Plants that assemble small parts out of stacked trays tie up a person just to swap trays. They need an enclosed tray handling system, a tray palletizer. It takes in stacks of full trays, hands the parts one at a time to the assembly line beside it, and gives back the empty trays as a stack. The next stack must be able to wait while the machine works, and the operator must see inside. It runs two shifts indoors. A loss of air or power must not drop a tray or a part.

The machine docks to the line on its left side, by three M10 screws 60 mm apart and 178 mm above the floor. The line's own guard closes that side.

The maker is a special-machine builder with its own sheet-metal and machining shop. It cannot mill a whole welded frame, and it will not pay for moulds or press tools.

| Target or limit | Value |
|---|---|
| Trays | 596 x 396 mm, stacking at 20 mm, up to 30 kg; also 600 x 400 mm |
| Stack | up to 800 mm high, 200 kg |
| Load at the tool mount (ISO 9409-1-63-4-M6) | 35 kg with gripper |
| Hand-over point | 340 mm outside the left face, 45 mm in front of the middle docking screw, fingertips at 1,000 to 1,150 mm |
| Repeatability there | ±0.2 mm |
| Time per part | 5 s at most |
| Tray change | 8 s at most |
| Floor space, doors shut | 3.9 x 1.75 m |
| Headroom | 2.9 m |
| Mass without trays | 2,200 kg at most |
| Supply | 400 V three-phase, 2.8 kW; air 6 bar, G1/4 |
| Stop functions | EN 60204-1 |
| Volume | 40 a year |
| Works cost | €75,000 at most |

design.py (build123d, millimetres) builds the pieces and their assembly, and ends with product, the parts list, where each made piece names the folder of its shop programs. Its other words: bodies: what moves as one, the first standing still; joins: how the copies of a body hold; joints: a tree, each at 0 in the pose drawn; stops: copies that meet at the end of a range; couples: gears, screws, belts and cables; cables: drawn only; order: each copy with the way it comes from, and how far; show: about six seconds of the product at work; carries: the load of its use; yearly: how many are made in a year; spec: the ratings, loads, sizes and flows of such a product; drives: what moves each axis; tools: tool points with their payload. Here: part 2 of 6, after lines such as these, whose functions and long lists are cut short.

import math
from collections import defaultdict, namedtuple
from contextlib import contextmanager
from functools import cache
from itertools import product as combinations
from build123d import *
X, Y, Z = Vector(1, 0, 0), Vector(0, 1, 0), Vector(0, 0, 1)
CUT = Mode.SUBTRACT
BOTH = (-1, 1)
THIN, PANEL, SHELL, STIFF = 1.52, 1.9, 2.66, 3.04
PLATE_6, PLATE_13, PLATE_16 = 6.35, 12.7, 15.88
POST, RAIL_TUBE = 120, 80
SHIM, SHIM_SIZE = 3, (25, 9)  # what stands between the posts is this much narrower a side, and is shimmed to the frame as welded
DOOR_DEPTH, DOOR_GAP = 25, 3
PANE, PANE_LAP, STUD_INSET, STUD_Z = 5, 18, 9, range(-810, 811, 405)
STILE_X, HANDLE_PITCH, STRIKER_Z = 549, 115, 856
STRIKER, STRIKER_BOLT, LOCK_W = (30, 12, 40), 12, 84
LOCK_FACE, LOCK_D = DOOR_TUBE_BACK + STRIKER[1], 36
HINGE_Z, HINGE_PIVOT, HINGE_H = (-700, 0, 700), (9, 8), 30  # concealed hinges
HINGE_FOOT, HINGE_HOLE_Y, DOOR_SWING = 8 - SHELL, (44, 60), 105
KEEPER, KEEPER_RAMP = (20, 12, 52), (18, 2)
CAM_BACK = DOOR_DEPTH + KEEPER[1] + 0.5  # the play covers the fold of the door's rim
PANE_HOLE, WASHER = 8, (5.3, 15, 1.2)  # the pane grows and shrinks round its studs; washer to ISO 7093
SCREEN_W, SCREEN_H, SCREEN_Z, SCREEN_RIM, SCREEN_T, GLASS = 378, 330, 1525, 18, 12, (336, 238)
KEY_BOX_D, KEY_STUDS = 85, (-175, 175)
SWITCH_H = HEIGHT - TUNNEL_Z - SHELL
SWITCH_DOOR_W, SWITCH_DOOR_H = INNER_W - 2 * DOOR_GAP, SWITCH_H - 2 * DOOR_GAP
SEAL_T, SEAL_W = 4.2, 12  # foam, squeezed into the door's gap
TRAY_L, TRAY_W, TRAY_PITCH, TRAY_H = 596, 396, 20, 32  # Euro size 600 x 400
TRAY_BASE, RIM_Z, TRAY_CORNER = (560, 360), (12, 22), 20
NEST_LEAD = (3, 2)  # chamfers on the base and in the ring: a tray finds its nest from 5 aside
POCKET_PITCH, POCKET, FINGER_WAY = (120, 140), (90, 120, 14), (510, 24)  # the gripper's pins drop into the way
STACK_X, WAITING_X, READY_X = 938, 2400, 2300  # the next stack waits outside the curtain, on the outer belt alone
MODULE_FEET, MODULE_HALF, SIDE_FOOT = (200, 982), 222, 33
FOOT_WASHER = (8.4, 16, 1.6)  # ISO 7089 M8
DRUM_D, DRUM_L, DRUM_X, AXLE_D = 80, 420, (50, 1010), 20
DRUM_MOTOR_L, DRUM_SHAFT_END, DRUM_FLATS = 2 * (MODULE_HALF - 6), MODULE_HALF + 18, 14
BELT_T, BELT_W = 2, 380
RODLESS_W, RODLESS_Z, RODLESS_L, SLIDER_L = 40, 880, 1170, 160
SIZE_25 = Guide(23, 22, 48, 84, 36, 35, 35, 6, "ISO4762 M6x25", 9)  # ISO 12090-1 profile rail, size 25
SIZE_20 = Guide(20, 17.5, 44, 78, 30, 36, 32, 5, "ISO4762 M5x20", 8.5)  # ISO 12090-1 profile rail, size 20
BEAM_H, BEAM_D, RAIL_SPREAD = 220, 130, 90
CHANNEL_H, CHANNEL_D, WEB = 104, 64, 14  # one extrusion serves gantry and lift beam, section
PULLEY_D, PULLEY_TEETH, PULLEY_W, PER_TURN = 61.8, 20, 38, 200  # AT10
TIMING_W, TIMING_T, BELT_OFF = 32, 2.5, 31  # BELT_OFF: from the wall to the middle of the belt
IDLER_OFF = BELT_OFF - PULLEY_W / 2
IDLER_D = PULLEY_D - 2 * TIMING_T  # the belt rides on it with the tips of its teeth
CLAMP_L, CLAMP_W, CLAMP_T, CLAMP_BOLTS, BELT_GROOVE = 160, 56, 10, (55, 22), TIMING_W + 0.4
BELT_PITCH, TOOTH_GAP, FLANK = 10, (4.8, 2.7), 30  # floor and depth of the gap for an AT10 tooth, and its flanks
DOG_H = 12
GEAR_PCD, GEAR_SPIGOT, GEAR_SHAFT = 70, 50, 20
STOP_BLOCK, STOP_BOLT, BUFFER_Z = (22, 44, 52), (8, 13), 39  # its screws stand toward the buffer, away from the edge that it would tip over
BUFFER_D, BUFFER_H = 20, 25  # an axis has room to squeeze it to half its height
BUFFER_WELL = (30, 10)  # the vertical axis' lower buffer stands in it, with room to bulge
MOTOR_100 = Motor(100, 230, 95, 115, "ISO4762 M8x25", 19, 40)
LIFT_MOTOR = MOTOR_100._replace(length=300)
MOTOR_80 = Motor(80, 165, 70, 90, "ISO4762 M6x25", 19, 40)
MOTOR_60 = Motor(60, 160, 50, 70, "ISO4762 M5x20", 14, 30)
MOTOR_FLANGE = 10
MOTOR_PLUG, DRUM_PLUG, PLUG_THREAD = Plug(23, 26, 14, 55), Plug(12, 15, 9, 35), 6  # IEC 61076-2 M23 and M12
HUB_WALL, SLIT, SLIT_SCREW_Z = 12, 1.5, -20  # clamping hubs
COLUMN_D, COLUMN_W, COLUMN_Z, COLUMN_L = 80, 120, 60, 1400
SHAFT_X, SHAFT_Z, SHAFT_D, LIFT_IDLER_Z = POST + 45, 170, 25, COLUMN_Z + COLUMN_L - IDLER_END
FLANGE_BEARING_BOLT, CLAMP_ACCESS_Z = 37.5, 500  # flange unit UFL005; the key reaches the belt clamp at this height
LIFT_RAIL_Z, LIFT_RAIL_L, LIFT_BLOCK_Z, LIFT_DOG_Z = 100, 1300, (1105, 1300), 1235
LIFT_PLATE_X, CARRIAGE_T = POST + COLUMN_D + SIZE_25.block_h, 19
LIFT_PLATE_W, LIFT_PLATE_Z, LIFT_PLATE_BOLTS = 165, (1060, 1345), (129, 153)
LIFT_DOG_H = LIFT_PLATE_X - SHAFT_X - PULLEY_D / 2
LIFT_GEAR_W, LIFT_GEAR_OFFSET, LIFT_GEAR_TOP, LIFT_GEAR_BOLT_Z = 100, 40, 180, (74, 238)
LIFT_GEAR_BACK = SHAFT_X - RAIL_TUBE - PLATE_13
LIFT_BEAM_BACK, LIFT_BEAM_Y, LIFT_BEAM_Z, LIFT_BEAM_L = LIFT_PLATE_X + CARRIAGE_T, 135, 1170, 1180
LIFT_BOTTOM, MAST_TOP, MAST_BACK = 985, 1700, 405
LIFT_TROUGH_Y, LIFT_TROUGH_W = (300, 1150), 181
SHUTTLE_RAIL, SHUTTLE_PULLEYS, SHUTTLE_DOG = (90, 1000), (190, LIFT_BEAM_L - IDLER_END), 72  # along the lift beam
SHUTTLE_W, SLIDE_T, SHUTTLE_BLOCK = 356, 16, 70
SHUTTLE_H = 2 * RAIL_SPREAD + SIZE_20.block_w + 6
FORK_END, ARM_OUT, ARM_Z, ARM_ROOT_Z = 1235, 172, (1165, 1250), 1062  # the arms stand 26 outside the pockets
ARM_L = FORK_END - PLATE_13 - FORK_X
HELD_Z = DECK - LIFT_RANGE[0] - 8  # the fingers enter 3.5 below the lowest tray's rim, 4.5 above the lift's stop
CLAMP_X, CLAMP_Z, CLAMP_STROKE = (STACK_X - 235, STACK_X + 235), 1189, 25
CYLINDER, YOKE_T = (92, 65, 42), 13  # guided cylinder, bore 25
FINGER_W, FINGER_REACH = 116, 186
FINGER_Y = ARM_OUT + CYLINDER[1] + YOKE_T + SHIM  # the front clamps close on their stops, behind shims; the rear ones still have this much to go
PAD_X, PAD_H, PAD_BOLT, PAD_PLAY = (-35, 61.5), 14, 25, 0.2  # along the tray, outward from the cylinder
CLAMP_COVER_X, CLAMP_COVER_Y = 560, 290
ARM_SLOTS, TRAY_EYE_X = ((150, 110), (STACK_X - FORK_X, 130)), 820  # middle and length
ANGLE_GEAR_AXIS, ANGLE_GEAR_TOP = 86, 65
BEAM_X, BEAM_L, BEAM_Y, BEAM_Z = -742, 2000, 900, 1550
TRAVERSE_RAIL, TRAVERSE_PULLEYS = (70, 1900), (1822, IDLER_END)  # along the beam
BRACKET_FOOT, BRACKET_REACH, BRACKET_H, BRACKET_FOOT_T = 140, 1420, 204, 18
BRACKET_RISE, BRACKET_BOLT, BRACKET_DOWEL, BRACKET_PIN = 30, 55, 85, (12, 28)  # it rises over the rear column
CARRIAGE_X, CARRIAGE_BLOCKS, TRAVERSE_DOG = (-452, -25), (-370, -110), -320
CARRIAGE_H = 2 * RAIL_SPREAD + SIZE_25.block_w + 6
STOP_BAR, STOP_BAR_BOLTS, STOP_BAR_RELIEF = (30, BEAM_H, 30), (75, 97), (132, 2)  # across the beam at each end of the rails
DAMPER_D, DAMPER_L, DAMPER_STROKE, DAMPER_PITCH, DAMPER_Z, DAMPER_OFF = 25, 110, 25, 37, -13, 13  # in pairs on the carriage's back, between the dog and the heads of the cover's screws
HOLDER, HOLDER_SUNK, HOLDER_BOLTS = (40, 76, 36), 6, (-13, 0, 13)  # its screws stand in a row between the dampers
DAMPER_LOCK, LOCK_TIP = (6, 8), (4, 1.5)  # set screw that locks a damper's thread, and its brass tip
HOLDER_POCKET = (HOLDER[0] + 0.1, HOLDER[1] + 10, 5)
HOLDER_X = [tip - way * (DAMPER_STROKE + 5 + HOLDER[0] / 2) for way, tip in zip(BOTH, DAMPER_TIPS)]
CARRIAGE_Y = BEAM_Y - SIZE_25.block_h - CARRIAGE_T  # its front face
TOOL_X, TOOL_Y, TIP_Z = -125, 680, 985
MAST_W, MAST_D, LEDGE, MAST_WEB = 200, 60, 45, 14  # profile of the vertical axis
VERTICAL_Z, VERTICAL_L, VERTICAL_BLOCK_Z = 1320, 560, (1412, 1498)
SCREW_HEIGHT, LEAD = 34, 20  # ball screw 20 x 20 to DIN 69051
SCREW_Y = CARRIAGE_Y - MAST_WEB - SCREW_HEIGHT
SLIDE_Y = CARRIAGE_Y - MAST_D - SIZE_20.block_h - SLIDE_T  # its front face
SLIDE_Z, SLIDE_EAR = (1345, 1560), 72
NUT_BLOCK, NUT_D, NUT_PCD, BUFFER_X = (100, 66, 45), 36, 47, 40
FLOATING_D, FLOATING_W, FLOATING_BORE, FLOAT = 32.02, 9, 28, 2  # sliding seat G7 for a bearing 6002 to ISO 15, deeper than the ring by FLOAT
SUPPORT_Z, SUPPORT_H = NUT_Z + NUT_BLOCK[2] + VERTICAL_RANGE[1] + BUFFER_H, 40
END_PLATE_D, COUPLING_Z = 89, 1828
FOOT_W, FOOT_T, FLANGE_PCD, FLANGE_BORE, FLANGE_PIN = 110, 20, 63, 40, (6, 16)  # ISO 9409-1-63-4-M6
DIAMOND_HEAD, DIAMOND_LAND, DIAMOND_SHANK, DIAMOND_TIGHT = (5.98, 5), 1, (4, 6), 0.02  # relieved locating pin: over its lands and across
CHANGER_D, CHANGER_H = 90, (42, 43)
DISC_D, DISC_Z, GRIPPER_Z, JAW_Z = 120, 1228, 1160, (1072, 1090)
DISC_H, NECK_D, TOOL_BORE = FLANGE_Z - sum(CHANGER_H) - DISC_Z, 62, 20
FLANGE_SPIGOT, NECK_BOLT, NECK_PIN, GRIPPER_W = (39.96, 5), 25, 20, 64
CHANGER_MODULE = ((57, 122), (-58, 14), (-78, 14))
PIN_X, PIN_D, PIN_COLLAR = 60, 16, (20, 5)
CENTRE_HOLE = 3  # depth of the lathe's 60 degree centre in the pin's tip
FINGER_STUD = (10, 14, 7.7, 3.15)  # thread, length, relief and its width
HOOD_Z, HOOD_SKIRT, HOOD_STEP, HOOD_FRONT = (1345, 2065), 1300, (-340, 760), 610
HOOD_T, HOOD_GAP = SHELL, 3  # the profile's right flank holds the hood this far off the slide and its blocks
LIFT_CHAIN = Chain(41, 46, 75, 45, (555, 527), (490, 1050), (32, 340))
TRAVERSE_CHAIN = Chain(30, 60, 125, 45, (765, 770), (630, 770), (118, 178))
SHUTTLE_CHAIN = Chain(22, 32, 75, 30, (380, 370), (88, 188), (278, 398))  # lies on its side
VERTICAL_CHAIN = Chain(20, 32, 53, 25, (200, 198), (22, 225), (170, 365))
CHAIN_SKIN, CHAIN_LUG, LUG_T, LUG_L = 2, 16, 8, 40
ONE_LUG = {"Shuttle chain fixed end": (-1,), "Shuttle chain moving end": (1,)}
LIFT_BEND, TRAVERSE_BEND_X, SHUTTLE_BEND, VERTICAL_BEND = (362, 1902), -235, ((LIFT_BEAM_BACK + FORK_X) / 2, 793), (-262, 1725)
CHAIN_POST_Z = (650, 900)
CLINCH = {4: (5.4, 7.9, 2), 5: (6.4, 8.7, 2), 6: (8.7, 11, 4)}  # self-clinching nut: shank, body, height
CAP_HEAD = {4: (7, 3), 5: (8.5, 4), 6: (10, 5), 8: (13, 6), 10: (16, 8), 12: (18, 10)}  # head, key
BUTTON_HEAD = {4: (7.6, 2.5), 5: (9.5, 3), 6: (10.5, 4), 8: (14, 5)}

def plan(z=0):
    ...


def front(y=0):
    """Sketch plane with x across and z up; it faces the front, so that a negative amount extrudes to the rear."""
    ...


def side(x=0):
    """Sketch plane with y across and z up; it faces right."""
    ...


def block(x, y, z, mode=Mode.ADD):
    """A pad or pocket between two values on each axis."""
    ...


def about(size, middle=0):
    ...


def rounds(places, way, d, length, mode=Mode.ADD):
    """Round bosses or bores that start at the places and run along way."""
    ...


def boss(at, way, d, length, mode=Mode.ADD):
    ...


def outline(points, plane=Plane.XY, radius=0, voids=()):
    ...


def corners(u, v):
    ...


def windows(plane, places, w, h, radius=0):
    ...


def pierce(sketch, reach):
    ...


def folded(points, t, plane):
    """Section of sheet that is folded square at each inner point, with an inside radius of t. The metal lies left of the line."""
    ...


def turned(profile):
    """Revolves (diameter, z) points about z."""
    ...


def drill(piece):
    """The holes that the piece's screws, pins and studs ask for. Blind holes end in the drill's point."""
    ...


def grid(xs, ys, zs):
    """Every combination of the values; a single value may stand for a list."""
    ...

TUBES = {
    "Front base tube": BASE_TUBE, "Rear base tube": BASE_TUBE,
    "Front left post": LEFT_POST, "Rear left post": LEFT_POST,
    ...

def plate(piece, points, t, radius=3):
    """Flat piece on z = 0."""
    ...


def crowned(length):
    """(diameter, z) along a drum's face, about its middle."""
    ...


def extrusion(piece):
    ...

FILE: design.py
def make_belt_clamp():
    """Lies inside the belt, and holds eight AT10 teeth of each end against the dog."""
    floor, depth = TOOTH_GAP
    with BuildPart() as part:
        extrude(outline(corners(about(CLAMP_L), about(CLAMP_W))), amount=CLAMP_T)
        with BuildSketch(front()):
            with Locations((0, CLAMP_T - depth / 2)), GridLocations(BELT_PITCH, 0, CLAMP_L // BELT_PITCH, 1):
                Trapezoid(floor + 2 * depth * math.tan(math.radians(FLANK)), depth, 90 - FLANK, rotation=180)
        extrude(amount=CLAMP_W, both=True, mode=CUT)
        drill("Belt clamp")
    return part.part


def belt_dog(piece, h, reach):
    """Block on the back of the belt, with a groove for it in the face z = 0; it runs out to y = -reach."""
    with BuildPart() as part:
        extrude(outline(corners(about(CLAMP_L), (-reach, CLAMP_W / 2))), amount=h)
        pierce(windows(plan(), [(0, 0)], CLAMP_L, BELT_GROOVE), TIMING_T)
        drill(piece)
    return part.part


def make_lift_dog():
    return belt_dog("Lift dog", LIFT_DOG_H, CLAMP_W / 2)


def make_shuttle_dog():
    return belt_dog("Shuttle dog", DOG_H + TIMING_T, CHANNEL_D - BELT_OFF + SIZE_20.block_h)


def make_traverse_dog():
    return belt_dog("Traverse dog", DOG_H + TIMING_T, CHANNEL_D - BELT_OFF + SIZE_25.block_h)


def make_stop_block():
    with BuildPart() as part:
        extrude(outline(corners((0, STOP_BLOCK[0]), about(STOP_BLOCK[1]))), amount=STOP_BLOCK[2])
        drill("Stop block")
    return part.part


def make_stop_bar():
    """Across both lips of the gantry beam (z = 0), and over the belt's cover; two dampers of the carriage strike it about its middle."""
    w, length, h = STOP_BAR
    with BuildPart() as part:
        extrude(outline(corners(about(w), about(length))), amount=h)
        pierce(windows(plan(), [(0, 0)], w, STOP_BAR_RELIEF[0]), STOP_BAR_RELIEF[1])
        drill("Stop bar")
    return part.part


def make_damper_holder():
    """Its foot (z = 0) is let into the carriage plate, so that the blow does not hang on its screws."""
    with BuildPart() as part:
        extrude(outline(corners(about(HOLDER[0]), about(HOLDER[1]))), amount=HOLDER[2])
        drill("Damper holder")
    return part.part


def belt_cover(piece, length):
    """Strip over the belt channel; the dog runs in the slit above it."""
    return plate(piece, corners((0, length), (-CHANNEL_H / 2 - 12, PULLEY_D / 2 - 1)), THIN)


def make_traverse_cover():
    return belt_cover("Traverse cover", BEAM_L)


def make_shuttle_cover():
    return belt_cover("Shuttle cover", LIFT_BEAM_L)


def lift_plate(piece, way):
    """Joins a column's blocks to the lift beam; u runs inward from the column's outer face, v up."""
    h, beam_top = LIFT_PLATE_Z[1] - LIFT_PLATE_Z[0], BEAM_H
    points = [(1, 0), (LIFT_PLATE_W, 0), (LIFT_PLATE_W, beam_top), (COLUMN_W - 5, h), (1, h)]
    return plate(piece, [(way * u, v) for u, v in points], CARRIAGE_T)


def make_front_lift_plate():
    return lift_plate("Front lift plate", 1)


def make_rear_lift_plate():
    return lift_plate("Rear lift plate", -1)


def make_chain_mast():
    """End cap of the lift beam, drawn up to carry the lift chain; x from the beam's back, z from its own lower edge."""
    web = lift_chain_x() + LIFT_CHAIN.radius - sleeve(LIFT_CHAIN)[0] / 2 - LIFT_BEAM_BACK
    w, h, clear = BEAM_D + 4, MAST_TOP - LIFT_BOTTOM, LIFT_BEAM_Z + BEAM_H / 2 + 8 - LIFT_BOTTOM
    with BuildPart() as part:
        extrude(folded([(w, 0), (web, 0), (web, MAST_BACK - LIFT_BEAM_Y)], STIFF, plan()), amount=h)
        block((0, web + STIFF), (-STIFF, MAST_BACK), (0, clear), CUT)
        pierce(outline([(w, h), (w - 65, h), (w, h - 80)], front()), STIFF)
        drill("Chain mast")
    return part.part


def make_chain_post():
    """Stands off the front column and holds the lift chain's fixed end."""
    reach = LIFT_BEND[0] + 55 - POST
    with BuildPart() as part:
        extrude(folded([(0, SHIM + 5), (0, reach), (45, reach)], STIFF, plan()), amount=CHAIN_POST_Z[1] - CHAIN_POST_Z[0])
        drill("Chain post")
    return part.part


def make_lift_trough():
    """Hangs under the lift beam; the shuttle chain lies in it."""
    line = [(-THIN, LIFT_BEAM_Z - BEAM_H / 2 + 38 - LIFT_BOTTOM), (-THIN, 0), (LIFT_TROUGH_W, 0), (LIFT_TROUGH_W, 14)]
    with BuildPart() as part:
        extrude(folded(line, THIN, front()), amount=LIFT_TROUGH_Y[0] - LIFT_TROUGH_Y[1])
        drill("Lift trough")
    return part.part


# ================================================================ fork
def make_shuttle_plate():
    return plate("Shuttle plate", corners(about(SHUTTLE_W), about(SHUTTLE_H)), SLIDE_T, 6)


def make_fork_arm():
    """u from the shuttle plate, v from the arm's top edge."""
    root, tip = ARM_ROOT_Z - ARM_Z[1], ARM_Z[0] - ARM_Z[1]
    with BuildPart() as part:
        extrude(outline([(0, 0), (0, root), (35, root), (140, tip), (ARM_L, tip), (ARM_L, 0)]), amount=PLATE_13)
        with BuildSketch():
            for u, length in ARM_SLOTS:
                with Locations((u, tip / 2)):
                    SlotOverall(length, 36)  # lightening, and the way for the hoses
        extrude(amount=PLATE_13, mode=CUT)
        drill("Fork arm")
    return part.part


def make_fork_tie():
    return plate("Fork tie", corners(about(2 * ARM_OUT), about(ARM_Z[1] - ARM_Z[0])), PLATE_13)


def make_tray_finger():
    """Hangs on a cylinder's yoke (y = 0) and hooks under the tray's rim; z from the cylinder's axis."""
    rim, reach = HELD_Z + RIM_Z[0] - CLAMP_Z, FINGER_Y - FINGER_REACH
    with BuildPart() as part:
        extrude(folded([(0, 18), (0, rim), (-reach, rim)], STIFF, side()), amount=FINGER_W / 2, both=True)
        drill("Tray finger")
    return part.part


def make_tray_pad():
    """Its back (y = 0) lies on the finger. Its flat clamps the edge of the rim, and its wing, at 45 degrees, bears on the tray's corner:
    the four wings centre the tray along the lane. Turned over, it serves the other hand.
    The second set, for trays of 600 x 400, has its flat 2 nearer to the back and its wing 2 further out."""
    flat = FINGER_Y - TRAY_W / 2
    knee = TRAY_L / 2 - (CLAMP_X[1] - STACK_X) - TRAY_CORNER * (2 - math.sqrt(2)) + PAD_PLAY
    with BuildPart() as part:
        extrude(outline([(PAD_X[0], 0), (PAD_X[0], -flat), (knee, -flat), (PAD_X[1], knee - PAD_X[1] - flat), (PAD_X[1], 0)]), amount=PAD_H / 2, both=True)
        fillet(part.edges().filter_by(Axis.Z).sort_by_distance((knee, -flat, 0))[0], 5)
        drill("Tray pad")
    return part.part


def make_clamp_cover():
    line = [(-PLATE_13, 0), (CLAMP_COVER_Y - ARM_OUT - THIN, 0), (CLAMP_COVER_Y - ARM_OUT - THIN, ARM_Z[0] - ARM_Z[1])]
    with BuildPart() as part:
        extrude(folded(line, THIN, side()), amount=(FORK_END - CLAMP_COVER_X) / 2, both=True)
        drill("Clamp cover")
    return part.part


def make_shuttle_chain_bracket():
    """Hangs from the shuttle plate's front, v from its lower edge."""
    return plate("Shuttle chain bracket", corners(about(LUG_L + 4), (0, 64)), STIFF)


# ================================================================ gantry
def make_bracket_arm():
    """Cantilever from a rear post; u from the foot plate toward the rear. The face on the post is masked, and so is its place on the post."""
    line = [(0, 0), (30, 0), (140, BRACKET_RISE), (BRACKET_REACH - BEAM_Y - BEAM_D - BRACKET_FOOT_T, BRACKET_RISE)]
    return plate("Bracket arm", [(u, v + way * BRACKET_H / 2) for way in BOTH for u, v in line[::-way]], PLATE_16, 0)


def make_bracket_foot():
    """Its face for the beam is milled square to the arm after welding."""
    return plate("Bracket foot", corners((0, BRACKET_FOOT), about(BEAM_H)), BRACKET_FOOT_T, 0)


def make_beam_end_plate():
    return plate("Beam end plate", corners(about(BEAM_D + 20, BEAM_D / 2), about(BEAM_H)), PLATE_13)


def make_beam_trough():
    """Trough for the chain on top of the beam; turned over, the cable duct below it."""
    return extrusion("Beam trough")


def make_carriage_plate():
    """u along x from the plate's left edge, v from the beam's middle."""
    with BuildPart() as part:
        extrude(outline(corners((0, CARRIAGE_X[1] - CARRIAGE_X[0]), about(CARRIAGE_H)), radius=3), amount=CARRIAGE_T)
        extrude(windows(plan(), [(x - CARRIAGE_X[0], DAMPER_Z) for x in HOLDER_X], *HOLDER_POCKET), amount=HOLDER_SUNK, mode=CUT)
        drill("Carriage plate")
    return part.part


def make_bearing_plate():
    """Closes the vertical profile below (z = 0); seat for the screw's floating bearing 6002, and a well for the buffer."""
    with BuildPart() as part:
        extrude(outline(corners(about(MAST_W), (16 - END_PLATE_D, 0)), radius=3), amount=-CARRIAGE_T)
        boss((0, SCREW_Y - CARRIAGE_Y, 0), -Z, FLOATING_D, FLOATING_W + FLOAT, CUT)
        boss((0, SCREW_Y - CARRIAGE_Y, 0), -Z, FLOATING_BORE, CARRIAGE_T, CUT)
        boss((BUFFER_X, SCREW_Y - CARRIAGE_Y, 0), -Z, *BUFFER_WELL, CUT)
        drill("Bearing plate")
    return part.part


def make_motor_plate():
    """Closes the vertical profile above; its bore takes the spigot of an 80 mm servo flange."""
    with BuildPart() as part:
        extrude(outline(corners(about(MAST_W), (-END_PLATE_D, 0)), radius=3), amount=SLIDE_T)
        boss((0, SCREW_Y - CARRIAGE_Y, 0), Z, MOTOR_80.spigot, SLIDE_T, CUT)
        drill("Motor plate")
    return part.part


def make_nut_housing():
    w, d, h = NUT_BLOCK
    face = SLIDE_Y + SLIDE_T - SCREW_Y
    with BuildPart() as part:
        extrude(outline(corners(about(w), (face, face + d)), radius=3), amount=h)
        boss((0, 0, 0), Z, NUT_D, h, CUT)  # for the body of a DIN 69051 nut
        drill("Nut housing")
    return part.part


def make_slide_plate():
    """u from the tool's axis, v from the lower edge; the ear on the left carries the chain."""
    return plate("Slide plate", corners((-MAST_W / 2 - SLIDE_EAR, MAST_W / 2), (0, SLIDE_Z[1] - SLIDE_Z[0])), SLIDE_T)


def make_tool_flange():
    """Face to ISO 9409-1-63-4-M6 on z = 0, round the tool's axis."""
    half, back = FOOT_W / 2, SLIDE_Y + SLIDE_T - TOOL_Y
    with BuildPart() as part:
        extrude(outline([(-half, back), (-half, -25), (-25, -48), (25, -48), (half, -25), (half, back)], radius=4), amount=FOOT_T)
        boss((0, 0, 0), Z, FLANGE_BORE, FOOT_T, CUT)
        drill("Tool flange")
    return part.part


def make_gripper_disc():
    """Adapter between tool changer and gripper; its top is a tool's face to ISO 9409-1-63-4-M6."""
    spigot, top = FLANGE_SPIGOT[0], DISC_H + FLANGE_SPIGOT[1]
    with BuildPart() as part:
        turned([(TOOL_BORE, 0), (DISC_D - 2, 0), (DISC_D, 1), (DISC_D, DISC_H - 1), (DISC_D - 2, DISC_H), (spigot, DISC_H), (spigot, top - 1), (spigot - 2, top), (TOOL_BORE, top)])
        drill("Gripper disc")
    return part.part


def make_gripper_neck():
    h = DISC_Z - GRIPPER_Z
    with BuildPart() as part:
        turned([(TOOL_BORE, 0), (NECK_D - 2, 0), (NECK_D, 1), (NECK_D, h - 1), (NECK_D - 2, h), (TOOL_BORE, h)])
        drill("Gripper neck")
    return part.part


def make_gripper_finger():
    """Pin with a collar and an M10 stud on top (z = 0), which screws into the jaw."""
    tip, (d, length, relief_d, relief), (collar, h) = TIP_Z - JAW_Z[0], FINGER_STUD, PIN_COLLAR
    with BuildPart() as part:
        turned([(0, tip + CENTRE_HOLE), (2 * CENTRE_HOLE * math.tan(math.radians(30)), tip), (PIN_D - 4, tip), (PIN_D, tip + 2), (PIN_D, -h - 2), (collar, -h), (collar, 0),
                (relief_d, 0), (relief_d, relief), (d, relief), (d, length - 1), (d - 2, length), (0, length)])
        drill("Gripper finger")
    return part.part


def make_gantry_hood():
    """Wraps the vertical axis and carries the valve node; x from the tool's axis, y from the carriage plate's front, z from the skirt."""
    left, step, right = CARRIAGE_X[0] - TOOL_X, HOOD_STEP[0] - TOOL_X, MAST_W / 2 + HOOD_GAP
    back, nose = HOOD_STEP[1] - CARRIAGE_Y, HOOD_FRONT - CARRIAGE_Y
    line = [(right, -2), (right, nose), (step, nose), (step, back), (left, back), (left, CARRIAGE_T)]
    with BuildPart() as part:
        extrude(folded(line, HOOD_T, plan()), amount=HOOD_Z[1] - HOOD_SKIRT)
        block((step - 12, right + HOOD_T), (nose - HOOD_T, 0), (0, HOOD_Z[0] - HOOD_SKIRT), CUT)
        pierce(windows(side(right), [(nose + 9 + 120, 0)], 240, 2 * (1680 - HOOD_SKIRT), 5), HOOD_T)  # the tool's valve module passes here
        pierce(windows(side(step), [(nose + 92, 1805 - HOOD_SKIRT)], 85, 380, 5), HOOD_T)
        drill("Gantry hood")
    return part.part


def make_traverse_chain_bracket():
    """On the back of the vertical profile (y = 0); its top face, z = 0, carries the chain's moving end."""
    with BuildPart() as part:
        extrude(folded([(BEAM_Y + BEAM_D - 10 - CARRIAGE_Y, 0), (0, 0), (0, -100)], STIFF, side()), amount=35, both=True)
        drill("Traverse chain bracket")
    return part.part


# ================================================================ bought: fasteners and bearings
def screw_size(standard):
    d, length = standard.split(" M")[1].split("x")
    return int(d), int(length)


def key_socket(z, key, depth):
    with BuildSketch(plan(z)) as socket:
        RegularPolygon(key / 2, 6, major_radius=False)
    extrude(socket.sketch, amount=-depth, mode=CUT)


def make_screw(standard):
    d, length = screw_size(standard)
    shank = [(0, -length), (d - 1.2, -length), (d, 0.6 - length), (d, 0)]
    with BuildPart() as part:
        if standard.startswith("ISO4762"):
            head, key = CAP_HEAD[d]
            turned([*shank, (head, 0), (head, 0.9 * d), (head - 0.2 * d, d), (0, d)])
            key_socket(d, key, 0.55 * d)
        else:
            head, key = BUTTON_HEAD[d]
            turned([*shank, (head, 0), (head, 0.08 * d), (0.9 * head, 0.22 * d), (1.25 * key, 0.55 * d), (0, 0.55 * d)])
            key_socket(0.55 * d, key, 0.35 * d)
    return part.part


def nut(d, flats, h):
    with BuildPart() as part:
        with BuildSketch():
            RegularPolygon(flats / 2, 6, major_radius=False)
            Circle(d / 2, mode=CUT)
        extrude(amount=h)
    return part.part


def make_foot_nut():
    return nut(20, 30, 10)


def make_stud_nut():
    with BuildPart() as part:
        add(nut(5, 8, 4.7))
        turned([(5, 4.7), (7.5, 4.7), (6.4, 6.2), (5, 6.2)])  # the nylon insert
    return part.part


def make_stud_washer():
    return ring(*WASHER)


def make_conveyor_washer():
    return ring(*FOOT_WASHER)


def clinch_nut(d):
    shank, body, h = CLINCH[d]
    with BuildPart() as part:
        turned([(d, -0.9), (shank, -0.9), (shank, 0), (body, 0), (body, h), (d, h)])
    return part.part


def make_clinch_nut_m4():
    return clinch_nut(4)


def make_clinch_nut_m5():
    return clinch_nut(5)


def make_clinch_nut_m6():
    return clinch_nut(6)


TERMINAL_T, TERMINAL_MOUTH = 1, Vector(18, 0, 4)


def make_ring_terminal():
    """Crimp lug for M5; the wire enters its barrel from +x."""
    with BuildPart() as part:
        with BuildSketch():
            SlotCenterPoint((3, 0), (0, 0), 10)
            Circle(5.3 / 2, mode=CUT)
        extrude(amount=TERMINAL_T)
        block((8, TERMINAL_MOUTH.X), about(6), (0, 2 * TERMINAL_MOUTH.Z - 1))
    return part.part


def make_panel_nut():
    return nut(22, 27, 6)


def make_set_screw():
    with BuildPart() as part:
        turned([(0, -6), (3.8, -6), (5, -5.4), (5, 0), (0, 0)])
        key_socket(0, 2.5, 2.3)
    return part.part


def make_damper_set_screw():
    """Its brass tip bears on the damper's thread without harming it."""
    (d, length), (tip, h) = DAMPER_LOCK, LOCK_TIP
    with BuildPart() as part:
        turned([(0, -length), (tip, -length), (tip, h - length), (d - 1.2, h - length), (d, h + 0.6 - length), (d, 0), (0, 0)])
        key_socket(0, d / 2, 0.55 * d)
    return part.part


def make_stud():
    with BuildPart() as part:
        turned([(0, 0), (5, 0), (5, 14.4), (3.8, 15), (0, 15)])
    return part.part


def dowel(d, length):
    c = d / 10
    with BuildPart() as part:
        turned([(0, 0), (d - 2 * c, 0), (d, c), (d, length - c), (d - 2 * c, length), (0, length)])
    return part.part


def make_pulley_pin():
    return dowel(8, 50)


def make_hub_pin():
    return dowel(8, 40)


def make_flange_pin():
    return dowel(*FLANGE_PIN)


def make_diamond_pin():
    """Its shoulder is z = 0. The head bears on two lands, toward +y and -y, and leaves room along x."""
    (head, across), (d, length), h, c = DIAMOND_HEAD, DIAMOND_SHANK, FLANGE_PIN[0], 0.5
    shank, land, tip = d + DIAMOND_TIGHT, DIAMOND_LAND / 2, head / 2
    with BuildPart() as part:
        turned([(0, -length), (d - 2 * c, -length), (shank, c - length), (shank, 0), (head, 0), (head, h - c), (head - 2 * c, h), (0, h)])
        for way in BOTH:
            extrude(outline([(way * x, y) for x, y in ((land, tip), (across / 2, 0), (land, -tip), (head, -tip), (head, tip))]), amount=h, mode=CUT)
    return part.part


def make_bracket_pin():
    return dowel(*BRACKET_PIN)


def make_shim_pack():
    """Its slot opens toward +x, and slides round a loosened screw."""
    size, slot = SHIM_SIZE
    with BuildPart() as part:
        with BuildSketch():
            Rectangle(size, size)
            SlotCenterPoint((size / 2, 0), (0, 0), slot, mode=CUT)
        extrude(amount=SHIM)
    return part.part


def ring(bore, d, h):
    with BuildPart() as part:
        turned(corners((bore, d), (0, h)))
    return part.part


def make_bearing_6004_inner():
    return ring(20, 27, 12)


def make_bearing_6004_outer():
    return ring(27.1, 42, 12)


def make_bearing_6002_inner():
    return ring(15, 20.4, 9)


def make_bearing_6002_outer():
    return ring(20.5, 32, 9)


def make_levelling_foot():
    with BuildPart() as part:
        turned([(0, 0), (100, 0), (100, 10), (44, 24), (20, 26), (20, 118), (17, 120), (0, 120)])
        with BuildSketch(plan(25)):
            RegularPolygon(12, 6, major_radius=False)
        extrude(amount=12)
    return part.part


def make_buffer():
    with BuildPart() as part:
        turned([(0, -10), (6, -10), (6, 0), (BUFFER_D, 0), (BUFFER_D, BUFFER_H - 3), (BUFFER_D - 4, BUFFER_H), (0, BUFFER_H)])
    return part.part


def make_damper():
    """Its tip is z = 0, with the rod out; the body ends in its own hard stop."""
    with BuildPart() as part:
        turned([(0, 0), (17, 0), (19, -1), (19, -6), (8, -6), (8, -DAMPER_STROKE), (DAMPER_D, -DAMPER_STROKE), (DAMPER_D, -DAMPER_STROKE - DAMPER_L), (0, -DAMPER_STROKE - DAMPER_L)])
    return part.part


def tube_plug(piece):
    """Its head lies on the tube's end, z = 0."""
    w, h, wall, _ = TUBES[piece]
    with BuildPart() as part:
        extrude(windows(plan(), [(0, 0)], w, h, wall), amount=3)
        extrude(windows(plan(), [(0, 0)], w - 2 * wall, h - 2 * wall, 2), amount=-14)
        extrude(windows(plan(), [(0, 0)], w - 2 * wall - 5, h - 2 * wall - 5), amount=-14, mode=CUT)
    return part.part


def make_outrigger_plug():
    return tube_plug("Outrigger tube")


def make_trunk_plug():
    return tube_plug("Trunk")


# ================================================================ bought: guides, belts, chains
def rail_section(size, play=0):
    half, h = size.rail_w / 2 + play, size.rail_h
    right = [(half, 0), (half, 0.25 * h), (half - 3, 0.4 * h), (half - 3, 0.55 * h), (half, 0.7 * h), (half, h - 1.5), (half - 1.5, h + play)]
    return outline(right + [(-y, z) for y, z in right[::-1]], side())


def rail(piece, size, length):
    with BuildPart() as part:
        extrude(rail_section(size), amount=length)
        drill(piece)
    return part.part


def make_traverse_rail():
    return rail("Traverse rail", SIZE_25, TRAVERSE_RAIL[1])


def make_lift_rail():
    return rail("Lift rail", SIZE_25, LIFT_RAIL_L)


def make_shuttle_rail():
    return rail("Shuttle rail", SIZE_20, SHUTTLE_RAIL[1])


def make_vertical_rail():
    return rail("Vertical rail", SIZE_20, VERTICAL_L)


def guide_block(piece, size):
    with BuildPart() as part:
        block(about(size.block_l - 24), about(size.block_w), (5, size.block_h))
        block(about(size.block_l), about(size.block_w - 2), (5, size.block_h - 2))  # end caps and wipers
        extrude(rail_section(size, 0.06), amount=size.block_l, both=True, mode=CUT)
        drill(piece)
    return part.part


def make_guide_block_25():
    return guide_block("Guide block 25", SIZE_25)


def make_guide_block_20():
    return guide_block("Guide block 20", SIZE_20)


def tooth_band():
    with BuildSketch() as band:
        Circle(PULLEY_D / 2 + TIMING_T / 2)
        Circle(IDLER_D / 2, mode=CUT)
        Rectangle(PULLEY_D, 2 * PULLEY_D, align=(Align.MAX, Align.CENTER), mode=CUT)
    return band.sketch


def belt(centres, d, t, w, idler=0):
    """A loop round two wheels of diameter d, at the origin and at x = centres, w wide about z = 0.
    idler: the end (-1 or 1) where a toothed belt rides on a plain roller; its teeth are a band there, and are left off elsewhere
    """
    with BuildPart() as part:
        with BuildSketch():
            with Locations((centres / 2, 0)):
                SlotCenterToCenter(centres, d + 2 * t)
                SlotCenterToCenter(centres, d, mode=CUT)
            if idler:
                with Locations(Pos(centres * (idler > 0), 0) * Rot(0, 0, 90 - 90 * idler)):
                    add(tooth_band())
        extrude(amount=w / 2, both=True)
    return part.part


def make_traverse_belt():
    return belt(TRAVERSE_PULLEYS[0] - TRAVERSE_PULLEYS[1], PULLEY_D, TIMING_T, TIMING_W, -1)


def make_shuttle_belt():
    return belt(SHUTTLE_PULLEYS[1] - SHUTTLE_PULLEYS[0], PULLEY_D, TIMING_T, TIMING_W, 1)


def make_lift_belt():
    return belt(LIFT_IDLER_Z - SHAFT_Z, PULLEY_D, TIMING_T, TIMING_W, 1)


def make_conveyor_belt():
    return belt(DRUM_X[1] - DRUM_X[0], DRUM_D, BELT_T, BELT_W)


def toothed_wheel():
    with BuildSketch() as section:
        Circle(PULLEY_D / 2)
        with PolarLocations(PULLEY_D / 2, PULLEY_TEETH):
            Trapezoid(7.4, 5, 65, rotation=90, mode=CUT)
    extrude(section.sketch, amount=PULLEY_W)


def make_drive_pulley():
    """Blind bore with a keyway to DIN 6885; a screw draws it onto the gearbox shaft."""
    with BuildPart() as part:
        toothed_wheel()
        boss((0, 0, 0), Z, GEAR_SHAFT, PULLEY_W - 7, CUT)
        block((0, 12.8), about(6), (0, PULLEY_W - 7), CUT)
        drill("Drive pulley")
    return part.part


def make_lift_pulley():
    with BuildPart() as part:
        toothed_wheel()
        boss((0, 0, 0), Z, SHAFT_D, PULLEY_W, CUT)
        drill("Lift pulley")
    return part.part

def make_flange_bearing():
    with BuildPart() as part:
        with BuildSketch():
            SlotCenterToCenter(2 * FLANGE_BEARING_BOLT, 20)
            Circle(29)
        extrude(amount=10)
        boss((0, 0, 0), Z, 56, 18)
        boss((0, 0, 0), Z, 34.2, 18, CUT)
        drill("Flange bearing")
    return part.part


def make_bearing_insert():
    with BuildPart() as part:
        turned([(SHAFT_D, 2), (34, 2), (34, 18.2), (38, 18.2), (38, 30), (SHAFT_D, 30)])
        drill("Bearing insert")
    return part.part


def sleeve(chain):
    """Height and width of a chain's end runs."""
    return chain.height + 2 * CHAIN_SKIN, chain.width + 2 * CHAIN_SKIN


def lift_chain_x():
    return POST + sleeve(LIFT_CHAIN)[0] / 2 + LIFT_CHAIN.radius


def link_gaps(chain, x, start, end):
    """The gaps between the cross bars of a straight run."""
    steps = range(1, int((end - start) / chain.pitch))
    if steps:
        extrude(windows(side(x), [(0, -start - k * chain.pitch) for k in steps], chain.width - 10, 0.3 * chain.pitch), amount=chain.height / 2 + 3, both=True, mode=CUT)


def chain_loop(chain, open_side=-1):
    """The bend about the origin, with its legs toward -z: the fixed one at -x, the moving one at +x."""
    with BuildPart() as part:
        for h, w, mode in ((chain.height, chain.width, Mode.ADD), (chain.height - 4, chain.width - 6, CUT)):
            with BuildSketch(front()):
                Circle(chain.radius + h / 2)
                Circle(chain.radius - h / 2, mode=CUT)
                Rectangle(4 * chain.radius, 2 * chain.radius, align=(Align.CENTER, Align.MAX), mode=CUT)
                for way, leg in zip(BOTH, chain.legs):
                    with Locations((way * chain.radius, -leg / 2)):
                        Rectangle(h, leg)
            extrude(amount=w / 2, both=True, mode=mode)
        links = round(math.pi * chain.radius / chain.pitch)
        with BuildSketch(front()):
            with PolarLocations(chain.radius, links, 90 / links, 180):
                Rectangle(chain.height + 4, 0.3 * chain.pitch)
        extrude(amount=chain.width / 2 - 5, both=True, mode=CUT)
        for way, leg in zip(BOTH, chain.legs):
            link_gaps(chain, way * chain.radius, 0, leg)
        block((chain.radius, chain.radius + open_side * chain.height), about(chain.width - 6), (0, -chain.legs[1]), CUT)  # the cables leave the moving leg here
    return part.part


def chain_end(piece, chain, run):
    """Straight links between two distances below the bend, with one or two mounting lugs on the -x face at their far end."""
    h, w = sleeve(chain)
    with BuildPart() as part:
        extrude(windows(plan(-run[0]), [(0, 0)], h, w, CHAIN_SKIN), amount=run[0] - run[1])
        block(about(chain.height + 0.2), about(chain.width + 0.2), (-run[0], -run[1]), CUT)
        link_gaps(chain, 0, run[0], run[1] - 30)
        for way in ONE_LUG.get(piece, BOTH):
            block((-h / 2, LUG_T - h / 2), (way * (w / 2 - CHAIN_SKIN + 0.1), way * (w / 2 + CHAIN_LUG)), (LUG_L - run[1], -run[1]))
        drill(piece)
    return part.part


def make_lift_chain_loop():
    return chain_loop(LIFT_CHAIN)


def make_lift_chain_fixed_end():
    return chain_end("Lift chain fixed end", LIFT_CHAIN, LIFT_CHAIN.fixed)


def make_lift_chain_moving_end():
    return chain_end("Lift chain moving end", LIFT_CHAIN, LIFT_CHAIN.moving)


def make_traverse_chain_loop():
    return chain_loop(TRAVERSE_CHAIN)


def make_traverse_chain_fixed_end():
    return chain_end("Traverse chain fixed end", TRAVERSE_CHAIN, TRAVERSE_CHAIN.fixed)


def make_traverse_chain_moving_end():
    return chain_end("Traverse chain moving end", TRAVERSE_CHAIN, TRAVERSE_CHAIN.moving)


def make_shuttle_chain_loop():
    return chain_loop(SHUTTLE_CHAIN, 1)


def make_shuttle_chain_fixed_end():
    return chain_end("Shuttle chain fixed end", SHUTTLE_CHAIN, SHUTTLE_CHAIN.fixed)


def make_shuttle_chain_moving_end():
    return chain_end("Shuttle chain moving end", SHUTTLE_CHAIN, SHUTTLE_CHAIN.moving)


def make_vertical_chain_loop():
    return chain_loop(VERTICAL_CHAIN)


def make_vertical_chain_fixed_end():
    return chain_end("Vertical chain fixed end", VERTICAL_CHAIN, VERTICAL_CHAIN.fixed)


def make_vertical_chain_moving_end():
    return chain_end("Vertical chain moving end", VERTICAL_CHAIN, VERTICAL_CHAIN.moving)


# ================================================================ bought: motors, gearboxes, screw
def octagon(size, cut):
    a, b = size / 2, size / 2 - cut
    return [(a, b), (b, a), (-b, a), (-a, b), (-a, -b), (-b, -a), (b, -a), (a, -b)]


def plug_at(motor):
    """The mouth of a servo's hybrid socket, which points along +x."""
    return Vector(motor.flange / 2 + 22, 0, motor.length - 28)


def stator(piece, motor):
    """Flange on z = 0, the shaft toward -z; brake and encoder lie under the rear cap."""
    size, cap = motor.flange, 0.66 * motor.length
    corner = size + 1 + CAP_HEAD[screw_size(motor.screw)[0]][0] / math.sqrt(2) - motor.pcd / math.sqrt(2)
    with BuildPart() as part:
        extrude(outline(octagon(size, 4)), amount=MOTOR_FLANGE)
        extrude(outline(octagon(size - 6, corner - 6)), amount=cap)
        extrude(outline(octagon(size, corner), plan(0.3 * motor.length)), amount=0.7 * motor.length)
        boss((0, 0, 0), -Z, motor.spigot - 0.04, 3)
        boss(plug_at(motor), -X, 26, 24)
        boss((0, 0, -3), Z, motor.shaft + 0.2, 20, CUT)
        boss((0, 0, 15), Z, 0.5 * size + 1, cap - 15, CUT)
        drill(piece)
    return part.part


def rotor(motor):
    core, top = 0.5 * motor.flange, 0.66 * motor.length - 0.2
    with BuildPart() as part:
        turned([(0, -motor.shaft_l), (motor.shaft - 1, -motor.shaft_l), (motor.shaft, 0.5 - motor.shaft_l), (motor.shaft, 15.2), (core, 15.2), (core, top), (0, top)])
    return part.part


def angled_plug(thread, d, bend, tail):
    """On a socket's mouth, z = 0; the cable leaves along +x. Its coupling ring is one with it"""
    with BuildPart() as part:
        boss((0, 0, 0), -Z, thread, PLUG_THREAD)
        boss((0, 0, 0), Z, d, bend + d / 2)
        boss((0, 0, bend), X, d - 3, tail)
    return part.part


def make_motor_plug():
    return angled_plug(*MOTOR_PLUG)


def make_drum_motor_plug():
    return angled_plug(*DRUM_PLUG)


def make_traverse_motor():
    return stator("Traverse motor", MOTOR_100)


def make_traverse_rotor():
    return rotor(MOTOR_100)


def make_lift_motor():
    return stator("Lift motor", LIFT_MOTOR)


def make_lift_rotor():
    return rotor(LIFT_MOTOR)


def make_vertical_motor():
    return stator("Vertical motor", MOTOR_80)


def make_vertical_rotor():
    return rotor(MOTOR_80)


def make_shuttle_motor():
    return stator("Shuttle motor", MOTOR_60)


def make_shuttle_rotor():
    return rotor(MOTOR_60)


def gear_input(piece, motor, reach):
    """Clamping hub and pinion shaft, below the motor's flange (z = 0); the teeth are inside the unit."""
    hub, floor = motor.shaft + 2 * HUB_WALL, -motor.shaft_l
    with BuildPart() as part:
        turned([(0, -reach), (16, -reach), (16, floor - 6), (hub, floor - 6), (hub, -8), (motor.shaft, -8), (motor.shaft, floor), (0, floor)])
        block((0, hub), about(SLIT), (0, floor), CUT)
        drill(piece)
    return part.part


def input_room(at, way, motor, reach):
    boss(at, way, motor.spigot, 4, CUT)
    boss(at, way, motor.shaft + 2 * HUB_WALL + 1, motor.shaft_l + 6.2, CUT)
    boss(at, way, 16.2, reach + 0.2, CUT)


def gear_output(piece):
    """Keyed shaft toward -z, and the carrier or wheel inside the housing."""
    tip = -WEB - IDLER_OFF - PULLEY_W + 7
    with BuildPart() as part:
        turned([(0, tip), (GEAR_SHAFT - 1, tip), (GEAR_SHAFT, tip + 0.5), (GEAR_SHAFT, -WEB - IDLER_OFF), (25, -WEB - IDLER_OFF), (25, 40), (50, 40), (50, 77.5), (0, 77.5)])
        block((5, 12.5), about(6), (tip + 2, tip + 27))
        drill(piece)
    return part.part


def output_room():
    boss((0, 0, 0), -Z, GEAR_SPIGOT - 0.04, 5)
    boss((0, 0, -5), Z, 25.2, 50, CUT)
    boss((0, 0, 39.8), Z, 51, 38.3, CUT)


TRAVERSE_GEAR_L = 140


def make_traverse_gearbox():
    with BuildPart() as part:
        extrude(outline(octagon(90, 10)), amount=45)
        boss((0, 0, 0), Z, 88, TRAVERSE_GEAR_L)
        extrude(outline(octagon(MOTOR_100.flange, 4), plan(TRAVERSE_GEAR_L)), amount=-30)
        output_room()
        input_room((0, 0, TRAVERSE_GEAR_L), -Z, MOTOR_100, TRAVERSE_GEAR_L - 78)
        drill("Traverse gearbox")
    return part.part


def make_traverse_gear_input():
    return gear_input("Traverse gear input", MOTOR_100, TRAVERSE_GEAR_L - 78)


def make_traverse_gear_output():
    return gear_output("Traverse gear output")


def make_shuttle_gearbox():
    """Its motor stands on the face toward -y."""
    with BuildPart() as part:
        extrude(outline(octagon(70, 3)), amount=ANGLE_GEAR_AXIS + 33)
        extrude(windows(front(-ANGLE_GEAR_TOP), [(0, ANGLE_GEAR_AXIS)], 64, 64, 4), amount=-35)
        output_room()
        input_room((0, -ANGLE_GEAR_TOP, ANGLE_GEAR_AXIS), Y, MOTOR_60, ANGLE_GEAR_TOP - 10)
        drill("Shuttle gearbox")
    return part.part


def make_shuttle_gear_input():
    return gear_input("Shuttle gear input", MOTOR_60, ANGLE_GEAR_TOP - 10)


def make_shuttle_gear_output():
    return gear_output("Shuttle gear output")


def make_lift_gearbox():
    """About the cross shaft, which runs along y."""
    tower = (-LIFT_GEAR_OFFSET, 0, LIFT_GEAR_TOP)
    with BuildPart() as part:
        extrude(outline([(-LIFT_GEAR_BACK, -108), (20, -108), (55, -50), (55, 45), (15, 95), (-LIFT_GEAR_BACK, 95)], front(), 5), amount=LIFT_GEAR_W / 2, both=True)
        boss(tower, -Z, 90, LIFT_GEAR_TOP - 94)
        extrude(windows(plan(LIFT_GEAR_TOP), [tower[:2]], MOTOR_100.flange, MOTOR_100.flange, 5), amount=-30)
        boss((0, -LIFT_GEAR_W / 2, 0), Y, 40.2, LIFT_GEAR_W, CUT)
        boss((0, -12.2, 0), Y, 64, 24.4, CUT)
        input_room(tower, -Z, LIFT_MOTOR, LIFT_GEAR_TOP + 20)
        drill("Lift gearbox")
    return part.part


def make_lift_gear_input():
    return gear_input("Lift gear input", LIFT_MOTOR, LIFT_GEAR_TOP + 20)


def make_lift_gear_output():
    half = LIFT_GEAR_W / 2
    with BuildPart() as part:
        turned([(SHAFT_D, -half - 24), (40, -half - 24), (40, -12), (63, -12), (63, 12), (40, 12), (40, half), (SHAFT_D, half)])
        drill("Lift gear output")
    return part.part


def make_ball_screw():
    """z from the profile's lower end; the ends are machined for floating bearing, fixed bearing and coupling."""
    shoulder, top = SUPPORT_Z - VERTICAL_Z, COUPLING_Z + 22 - VERTICAL_Z
    with BuildPart() as part:
        turned([(0, -11), (14, -11), (15, -10.5), (15, 0), (20, 0), (20, shoulder), (15, shoulder), (15, top - 0.5), (14, top), (0, top)])
    return part.part


def make_ball_nut():
    with BuildPart() as part:
        with BuildSketch():
            Circle(29)
            Rectangle(58, 44, mode=Mode.INTERSECT)
        extrude(amount=8)
        boss((0, 0, 0), -Z, 35.96, 45)
        boss((0, 0, 8), -Z, 20.1, 53, CUT)
        drill("Ball nut")
    return part.part


def make_screw_support():
    """The unit and the spacer plate under it, which carries the buffer, are one block"""
    with BuildPart() as part:
        block(about(104), (-12, SCREW_HEIGHT), (0, SUPPORT_H))
        boss((0, 0, 0), Z, 40, SUPPORT_H)
        boss((0, 0, 0), Z, 24.2, SUPPORT_H, CUT)
        boss((0, 0, 9.9), Z, 32.2, 20.2, CUT)
        drill("Screw support")
    return part.part


def make_support_sleeve():
    """Inner rings of the paired angular-contact bearings, with their lock nut."""
    with BuildPart() as part:
        turned([(15, 0), (24, 0), (24, 10), (32, 10), (32, 30), (24, 30), (24, SUPPORT_H + 1), (28, SUPPORT_H + 1), (28, SUPPORT_H + 12), (15, SUPPORT_H + 12)])
    return part.part


def make_coupling():
    with BuildPart() as part:
        d, bellows = 39, [(d, 16 + 3 * k + dz) for k in range(6) for d, dz in ((32, 0), (38, 1.5))]
        turned([(15, 0), (d, 0), (d, 16), *bellows, (32, 34), (d, 34), (d, 50), (MOTOR_80.shaft, 50), (MOTOR_80.shaft, 34), (26, 34), (26, 16), (15, 16)])
        for z in ((0, 16), (34, 50)):
            block((0, d), about(SLIT), z, CUT)
        drill("Coupling")
    return part.part


def make_drum_motor_shell():
    with BuildPart() as part:
        half = DRUM_MOTOR_L / 2
        turned([(26.2, -half), *crowned(DRUM_MOTOR_L), (26.2, half), (26.2, 150.2), (68, 150.2), (68, -150.2), (26.2, -150.2)])
    return part.part


def make_drum_motor_shaft():
    """Stator, gear and fixed shaft; the flats take the torque, the socket is at +z."""
    end = DRUM_SHAFT_END
    with BuildPart() as part:
        turned([(0, -end), (20, -end), (20, -MODULE_HALF), (26, -MODULE_HALF), (26, -150), (66, -150), (66, 150), (26, 150), (26, MODULE_HALF), (20, MODULE_HALF), (20, end), (0, end)])
        for x, z in combinations(BOTH, BOTH):
            block((x * DRUM_FLATS / 2, x * AXLE_D), about(AXLE_D + 2), (z * MODULE_HALF, z * end), CUT)
        drill("Drum motor shaft")
    return part.part


# ================================================================ bought: pneumatics and tool
def make_clamp_cylinder():
    """Its back on y = 0; it pushes toward +y."""
    w, length, h = CYLINDER
    with BuildPart() as part:
        extrude(windows(front(), [(0, 0)], w, h, 3), amount=-length)
        rounds(grid((-32, 0, 32), length, 0), -Y, 12.2, length - 17, CUT)
        rounds(grid((-16, 16), 30, h / 2), Z, 10, 8)  # air ports
        drill("Clamp cylinder")
    return part.part


def make_clamp_yoke():
    w, length, h = CYLINDER
    with BuildPart() as part:
        extrude(windows(front(length), [(0, 0)], w - 4, h - 6, 3), amount=-YOKE_T)
        rounds(grid((-32, 0, 32), length, 0), -Y, 12, length - 18)
        drill("Clamp yoke")
    return part.part


def make_shutter_cylinder():
    """Rodless, with its own guide; its back on x = 0, z from its lower end."""
    with BuildPart() as part:
        block((0, 50), about(RODLESS_W), (0, RODLESS_L))
        extrude(windows(plan(25), [(28, s * RODLESS_W / 2) for s in BOTH], 24.2, 8.2), amount=RODLESS_L - 50, mode=CUT)
        drill("Shutter cylinder")
    return part.part


def make_shutter_slider():
    with BuildPart() as part:
        block((6, 50), (RODLESS_W / 2 + 0.1, RODLESS_W / 2 + 12), (0, SLIDER_L))
        block(about(24, 28), (RODLESS_W / 2 - 4, RODLESS_W / 2 + 1), (0, SLIDER_L))
        drill("Shutter slider")
    return part.part


def make_changer_master():
    """Spigot to ISO 9409-1-63-4-M6 on top; the valve and signal module stands at its side."""
    h = CHANGER_H[0]
    with BuildPart() as part:
        turned([(0, 6), (39.96, 6), (39.96, 0), (CHANGER_D, 0), (CHANGER_D, -12), (CHANGER_D - 8, -14), (CHANGER_D - 8, 10 - h), (CHANGER_D, 8 - h), (CHANGER_D, -h), (0, -h)])
        block((38, 66), (-25, 10), (-h, -4))
        extrude(outline(corners(*CHANGER_MODULE[:2]), plan(CHANGER_MODULE[2][0]), 8), amount=CHANGER_MODULE[2][1] - CHANGER_MODULE[2][0])
        drill("Changer master")
    return part.part


def make_changer_tool_side():
    """It repeats the face to ISO 9409-1-63-4-M6 below."""
    h = CHANGER_H[1]
    with BuildPart() as part:
        turned([(0, 0), (CHANGER_D, 0), (CHANGER_D, -10), (CHANGER_D - 12, -12), (CHANGER_D - 12, 22 - h), (CHANGER_D, 20 - h), (CHANGER_D, -h), (FLANGE_BORE, -h), (FLANGE_BORE, 6 - h), (0, 6 - h)])
        drill("Changer tool side")
    return part.part


def make_gripper():
    """z from its top."""
    h = GRIPPER_Z - JAW_Z[1]
    with BuildPart() as part:
        extrude(outline([(-35, 0), (-35, -25), (-62, -35), (-62, -h), (62, -h), (62, -35), (35, -25), (35, 0)], front()), amount=GRIPPER_W / 2, both=True)
        block(about(124), about(16.2), (-h, 8 - h), CUT)
        block(about(124), about(28.2), (6 - h, 14.2 - h), CUT)
        drill("Gripper")
    return part.part


def make_gripper_jaw():
    """z from its lower face, x from its finger."""
    h = JAW_Z[1] - JAW_Z[0]
    with BuildPart() as part:
        block((-40, 10), about(26), (0, h - 0.1))
        block((-40, 10), about(16), (0, h + 14))
        block((-40, 10), about(28), (h + 6.1, h + 14.1))
        drill("Gripper jaw")
    return part.part


def make_tray():
    with BuildPart() as part:
        extrude(windows(plan(), [(0, 0)], *TRAY_BASE, 12), amount=RIM_Z[0])
        chamfer(part.faces().sort_by(Axis.Z)[0].edges(), NEST_LEAD[0])
        extrude(windows(plan(RIM_Z[0]), [(0, 0)], TRAY_L, TRAY_W, TRAY_CORNER), amount=RIM_Z[1] - RIM_Z[0])
        extrude(windows(plan(RIM_Z[1]), [(0, 0)], TRAY_BASE[0] + 8, TRAY_BASE[1] + 8, 16), amount=TRAY_H - RIM_Z[1])
        extrude(windows(plan(TRAY_PITCH), [(0, 0)], TRAY_BASE[0] + 1, TRAY_BASE[1] + 1, 12), amount=TRAY_H, mode=CUT)
        chamfer(part.faces().sort_by(Axis.Z)[-1].inner_wires()[0].edges(), NEST_LEAD[1])
        with BuildSketch(plan(TRAY_PITCH)):
            with GridLocations(*POCKET_PITCH, 4, 2):
                Rectangle(*POCKET[:2])
            with GridLocations(0, POCKET_PITCH[1], 1, 2):
                Rectangle(*FINGER_WAY)
        extrude(amount=-POCKET[2], mode=CUT)
    return part.part


# ================================================================ bought: door fittings
def hinge_frame_leaf(piece):
    """In the door's coordinates: its foot lies on the jamb."""
    x, y = HINGE_PIVOT
    jamb, foot = -DOOR_GAP, HINGE_FOOT - DOOR_GAP
    with BuildPart() as part:
        extrude(outline([(x - 4.5, y), (x + 4.5, y), (x + 4.5, 34), (foot, 34), (foot, 70), (jamb, 70), (jamb, 27), (x - 4.5, 27)]), amount=HINGE_H / 2, both=True)
        boss((x, y, -HINGE_H / 2), Z, 9, HINGE_H)
        boss((x, y, -HINGE_H / 2), Z, 4.1, HINGE_H, CUT)
        drill(piece)
    return part.part


def hinge_door_leaf():
    x, y = HINGE_PIVOT
    end = HINGE_H / 2 + 9
    with BuildPart() as part:
        block((x + 7, 34), (PANEL, 5), about(2 * end))
        for way in BOTH:
            block((x - 4.5, 34), (PANEL, y), (way * (HINGE_H / 2 + 0.1), way * end))
            boss((x, y, way * end), Z * -way, 9, 8.9)
        boss((x, y, -end), Z, 4, 2 * end)
    return part.part


def make_hinge_frame_leaf():
    return hinge_frame_leaf("Hinge frame leaf")


def make_hinge_door_leaf():
    return hinge_door_leaf()


def make_cabinet_hinge_frame_leaf():
    return hinge_frame_leaf("Cabinet hinge frame leaf")


def make_cabinet_hinge_door_leaf():
    return hinge_door_leaf()


def make_torque_hinge_frame_leaf():
    return hinge_frame_leaf("Torque hinge frame leaf")


def make_torque_hinge_flap_leaf():
    return hinge_door_leaf()


def make_door_handle():
    with BuildPart() as part:
        rounds(grid(0, 0, about(HANDLE_PITCH)), -Y, 14, 48)
        boss((0, -40, -HANDLE_PITCH / 2), Z, 11, HANDLE_PITCH)
        drill("Door handle")
    return part.part


def make_door_striker():
    with BuildPart() as part:
        block(about(STRIKER[0]), (0, STRIKER[1]), about(STRIKER[2]))
        drill("Door striker")
    return part.part


def make_door_lock():
    """Holds and senses both leaves of a pair; its foot is z = 0, its face y = 0."""
    with BuildPart() as part:
        block(about(LOCK_W), (0, LOCK_D), (0, 100))
        block(about(LOCK_W + 40), (0, LOCK_D), (0, 8))
        drill("Door lock")
    return part.part


def make_door_seal():
    """Round three sides of the switch door's rim, in its coordinates; along the sill, z > 0, it wraps behind the rim and meets the tunnel roof."""
    w, h = SWITCH_DOOR_W, SWITCH_DOOR_H
    with BuildPart() as part:
        block((2 * PANEL, w + SEAL_T), (DOOR_DEPTH - 1 - SEAL_W, DOOR_DEPTH - 1), about(h + 2 * SEAL_T))
        block((2 * PANEL, w), (DOOR_DEPTH - 1, DOOR_DEPTH + SEAL_T), (h / 2 - SEAL_W, h / 2 + SEAL_T))
        block((0, w), (0, DOOR_DEPTH), about(h), CUT)
    return part.part


def make_jamb_seal():
    """On the jamb, in front of the switch door's hinges."""
    with BuildPart() as part:
        block((0, SEAL_T), (DOOR_DEPTH - 1 - SEAL_W, DOOR_DEPTH - 1), about(SWITCH_H))
    return part.part


def make_flap_latch():
    """A push on the flap lets it go, and its plunger throws the flap's edge out."""
    with BuildPart() as part:
        extrude(outline(corners(about(KEEPER[2]), about(KEEPER[1]))), amount=KEEPER[0])
        drill("Flap latch")
    return part.part


def panel_barrel(head, length, bore=0):
    """Threaded barrel M22 for a panel hole; the panel's face is z = 0, the head profile stands above it."""
    with BuildPart() as part:
        turned([(bore, -length), (22, -length), (22, 0), *head, (bore, head[-1][1])])
    return part.part


def make_cam_lock():
    return panel_barrel([(28, 0), (28, 2), (24, 4)], 35, 14.2)


def make_lock_spindle():
    with BuildPart() as part:
        turned([(0, 3), (14, 3), (14, -35.1), (18, -35.1), (18, -CAM_BACK), (0, -CAM_BACK)])
        block(about(9), about(9), (-CAM_BACK, -CAM_BACK - STIFF))
        block(about(3), about(10), (0, 3), CUT)
        drill("Lock spindle")
    return part.part


# ================================================================ bought: controls
def make_stop_button():
    return panel_barrel([(26, 0), (26, 16), (40, 18), (40, 28), (30, 34)], 45)


def make_stop_collar():
    return ring(26.1, 44, 8)


def make_key_switch():
    with BuildPart() as part:
        add(panel_barrel([(29, 0), (29, 4), (20, 6)], 45))
        block(about(2), about(10), (2, 6), CUT)
    return part.part


def make_push_button():
    return panel_barrel([(29, 0), (29, 3), (22, 3), (22, 4)], 45)


def make_call_button():
    return panel_barrel([(36, 0), (36, 2), (30, 4)], 35)


def make_line_socket():
    return panel_barrel([(27, 0), (27, 4), (22, 4), (22, 20)], 25)


def make_switch_handle():
    """On the door (z = 0); its funnel takes the main switch's shaft as the door shuts."""
    with BuildPart() as part:
        extrude(windows(plan(), [(0, 0)], 66, 66, 4), amount=8)
        turned([(0, 14), (44, 14), (44, 0), (22, 0), (22, -25), (18, -25), (12, -21), (12, -8), (0, -8)])
        extrude(windows(plan(14), [(0, 0)], 12, 52, 4), amount=20)
        drill("Switch handle")
    return part.part


def make_screen_bezel():
    with BuildPart() as part:
        extrude(windows(plan(), [(0, 0)], SCREEN_W, SCREEN_H, 4), amount=SCREEN_T)
        block(about(SCREEN_W - 2 * SCREEN_RIM - 4), about(SCREEN_H - 2 * SCREEN_RIM - 4), (0, -55))
        block(about(GLASS[0] + 3), about(GLASS[1] + 3), (SCREEN_T - 2, SCREEN_T), CUT)
        drill("Screen bezel")
    return part.part


def make_screen_glass():
    with BuildPart() as part:
        block(about(GLASS[0]), about(GLASS[1]), (SCREEN_T - 2, SCREEN_T))
    return part.part


def make_keyboard():
    with BuildPart() as part:
        block(about(2 * KEY_STUDS[1] + 20), about(30), (0, PANE))
        block(about(320), about(112), (0, 14))
        extrude(windows(plan(14), [(21 * (k - 7), 21 * (j - 2)) for k in range(15) for j in range(5)], 17, 17), amount=3)
        drill("Keyboard")
    return part.part
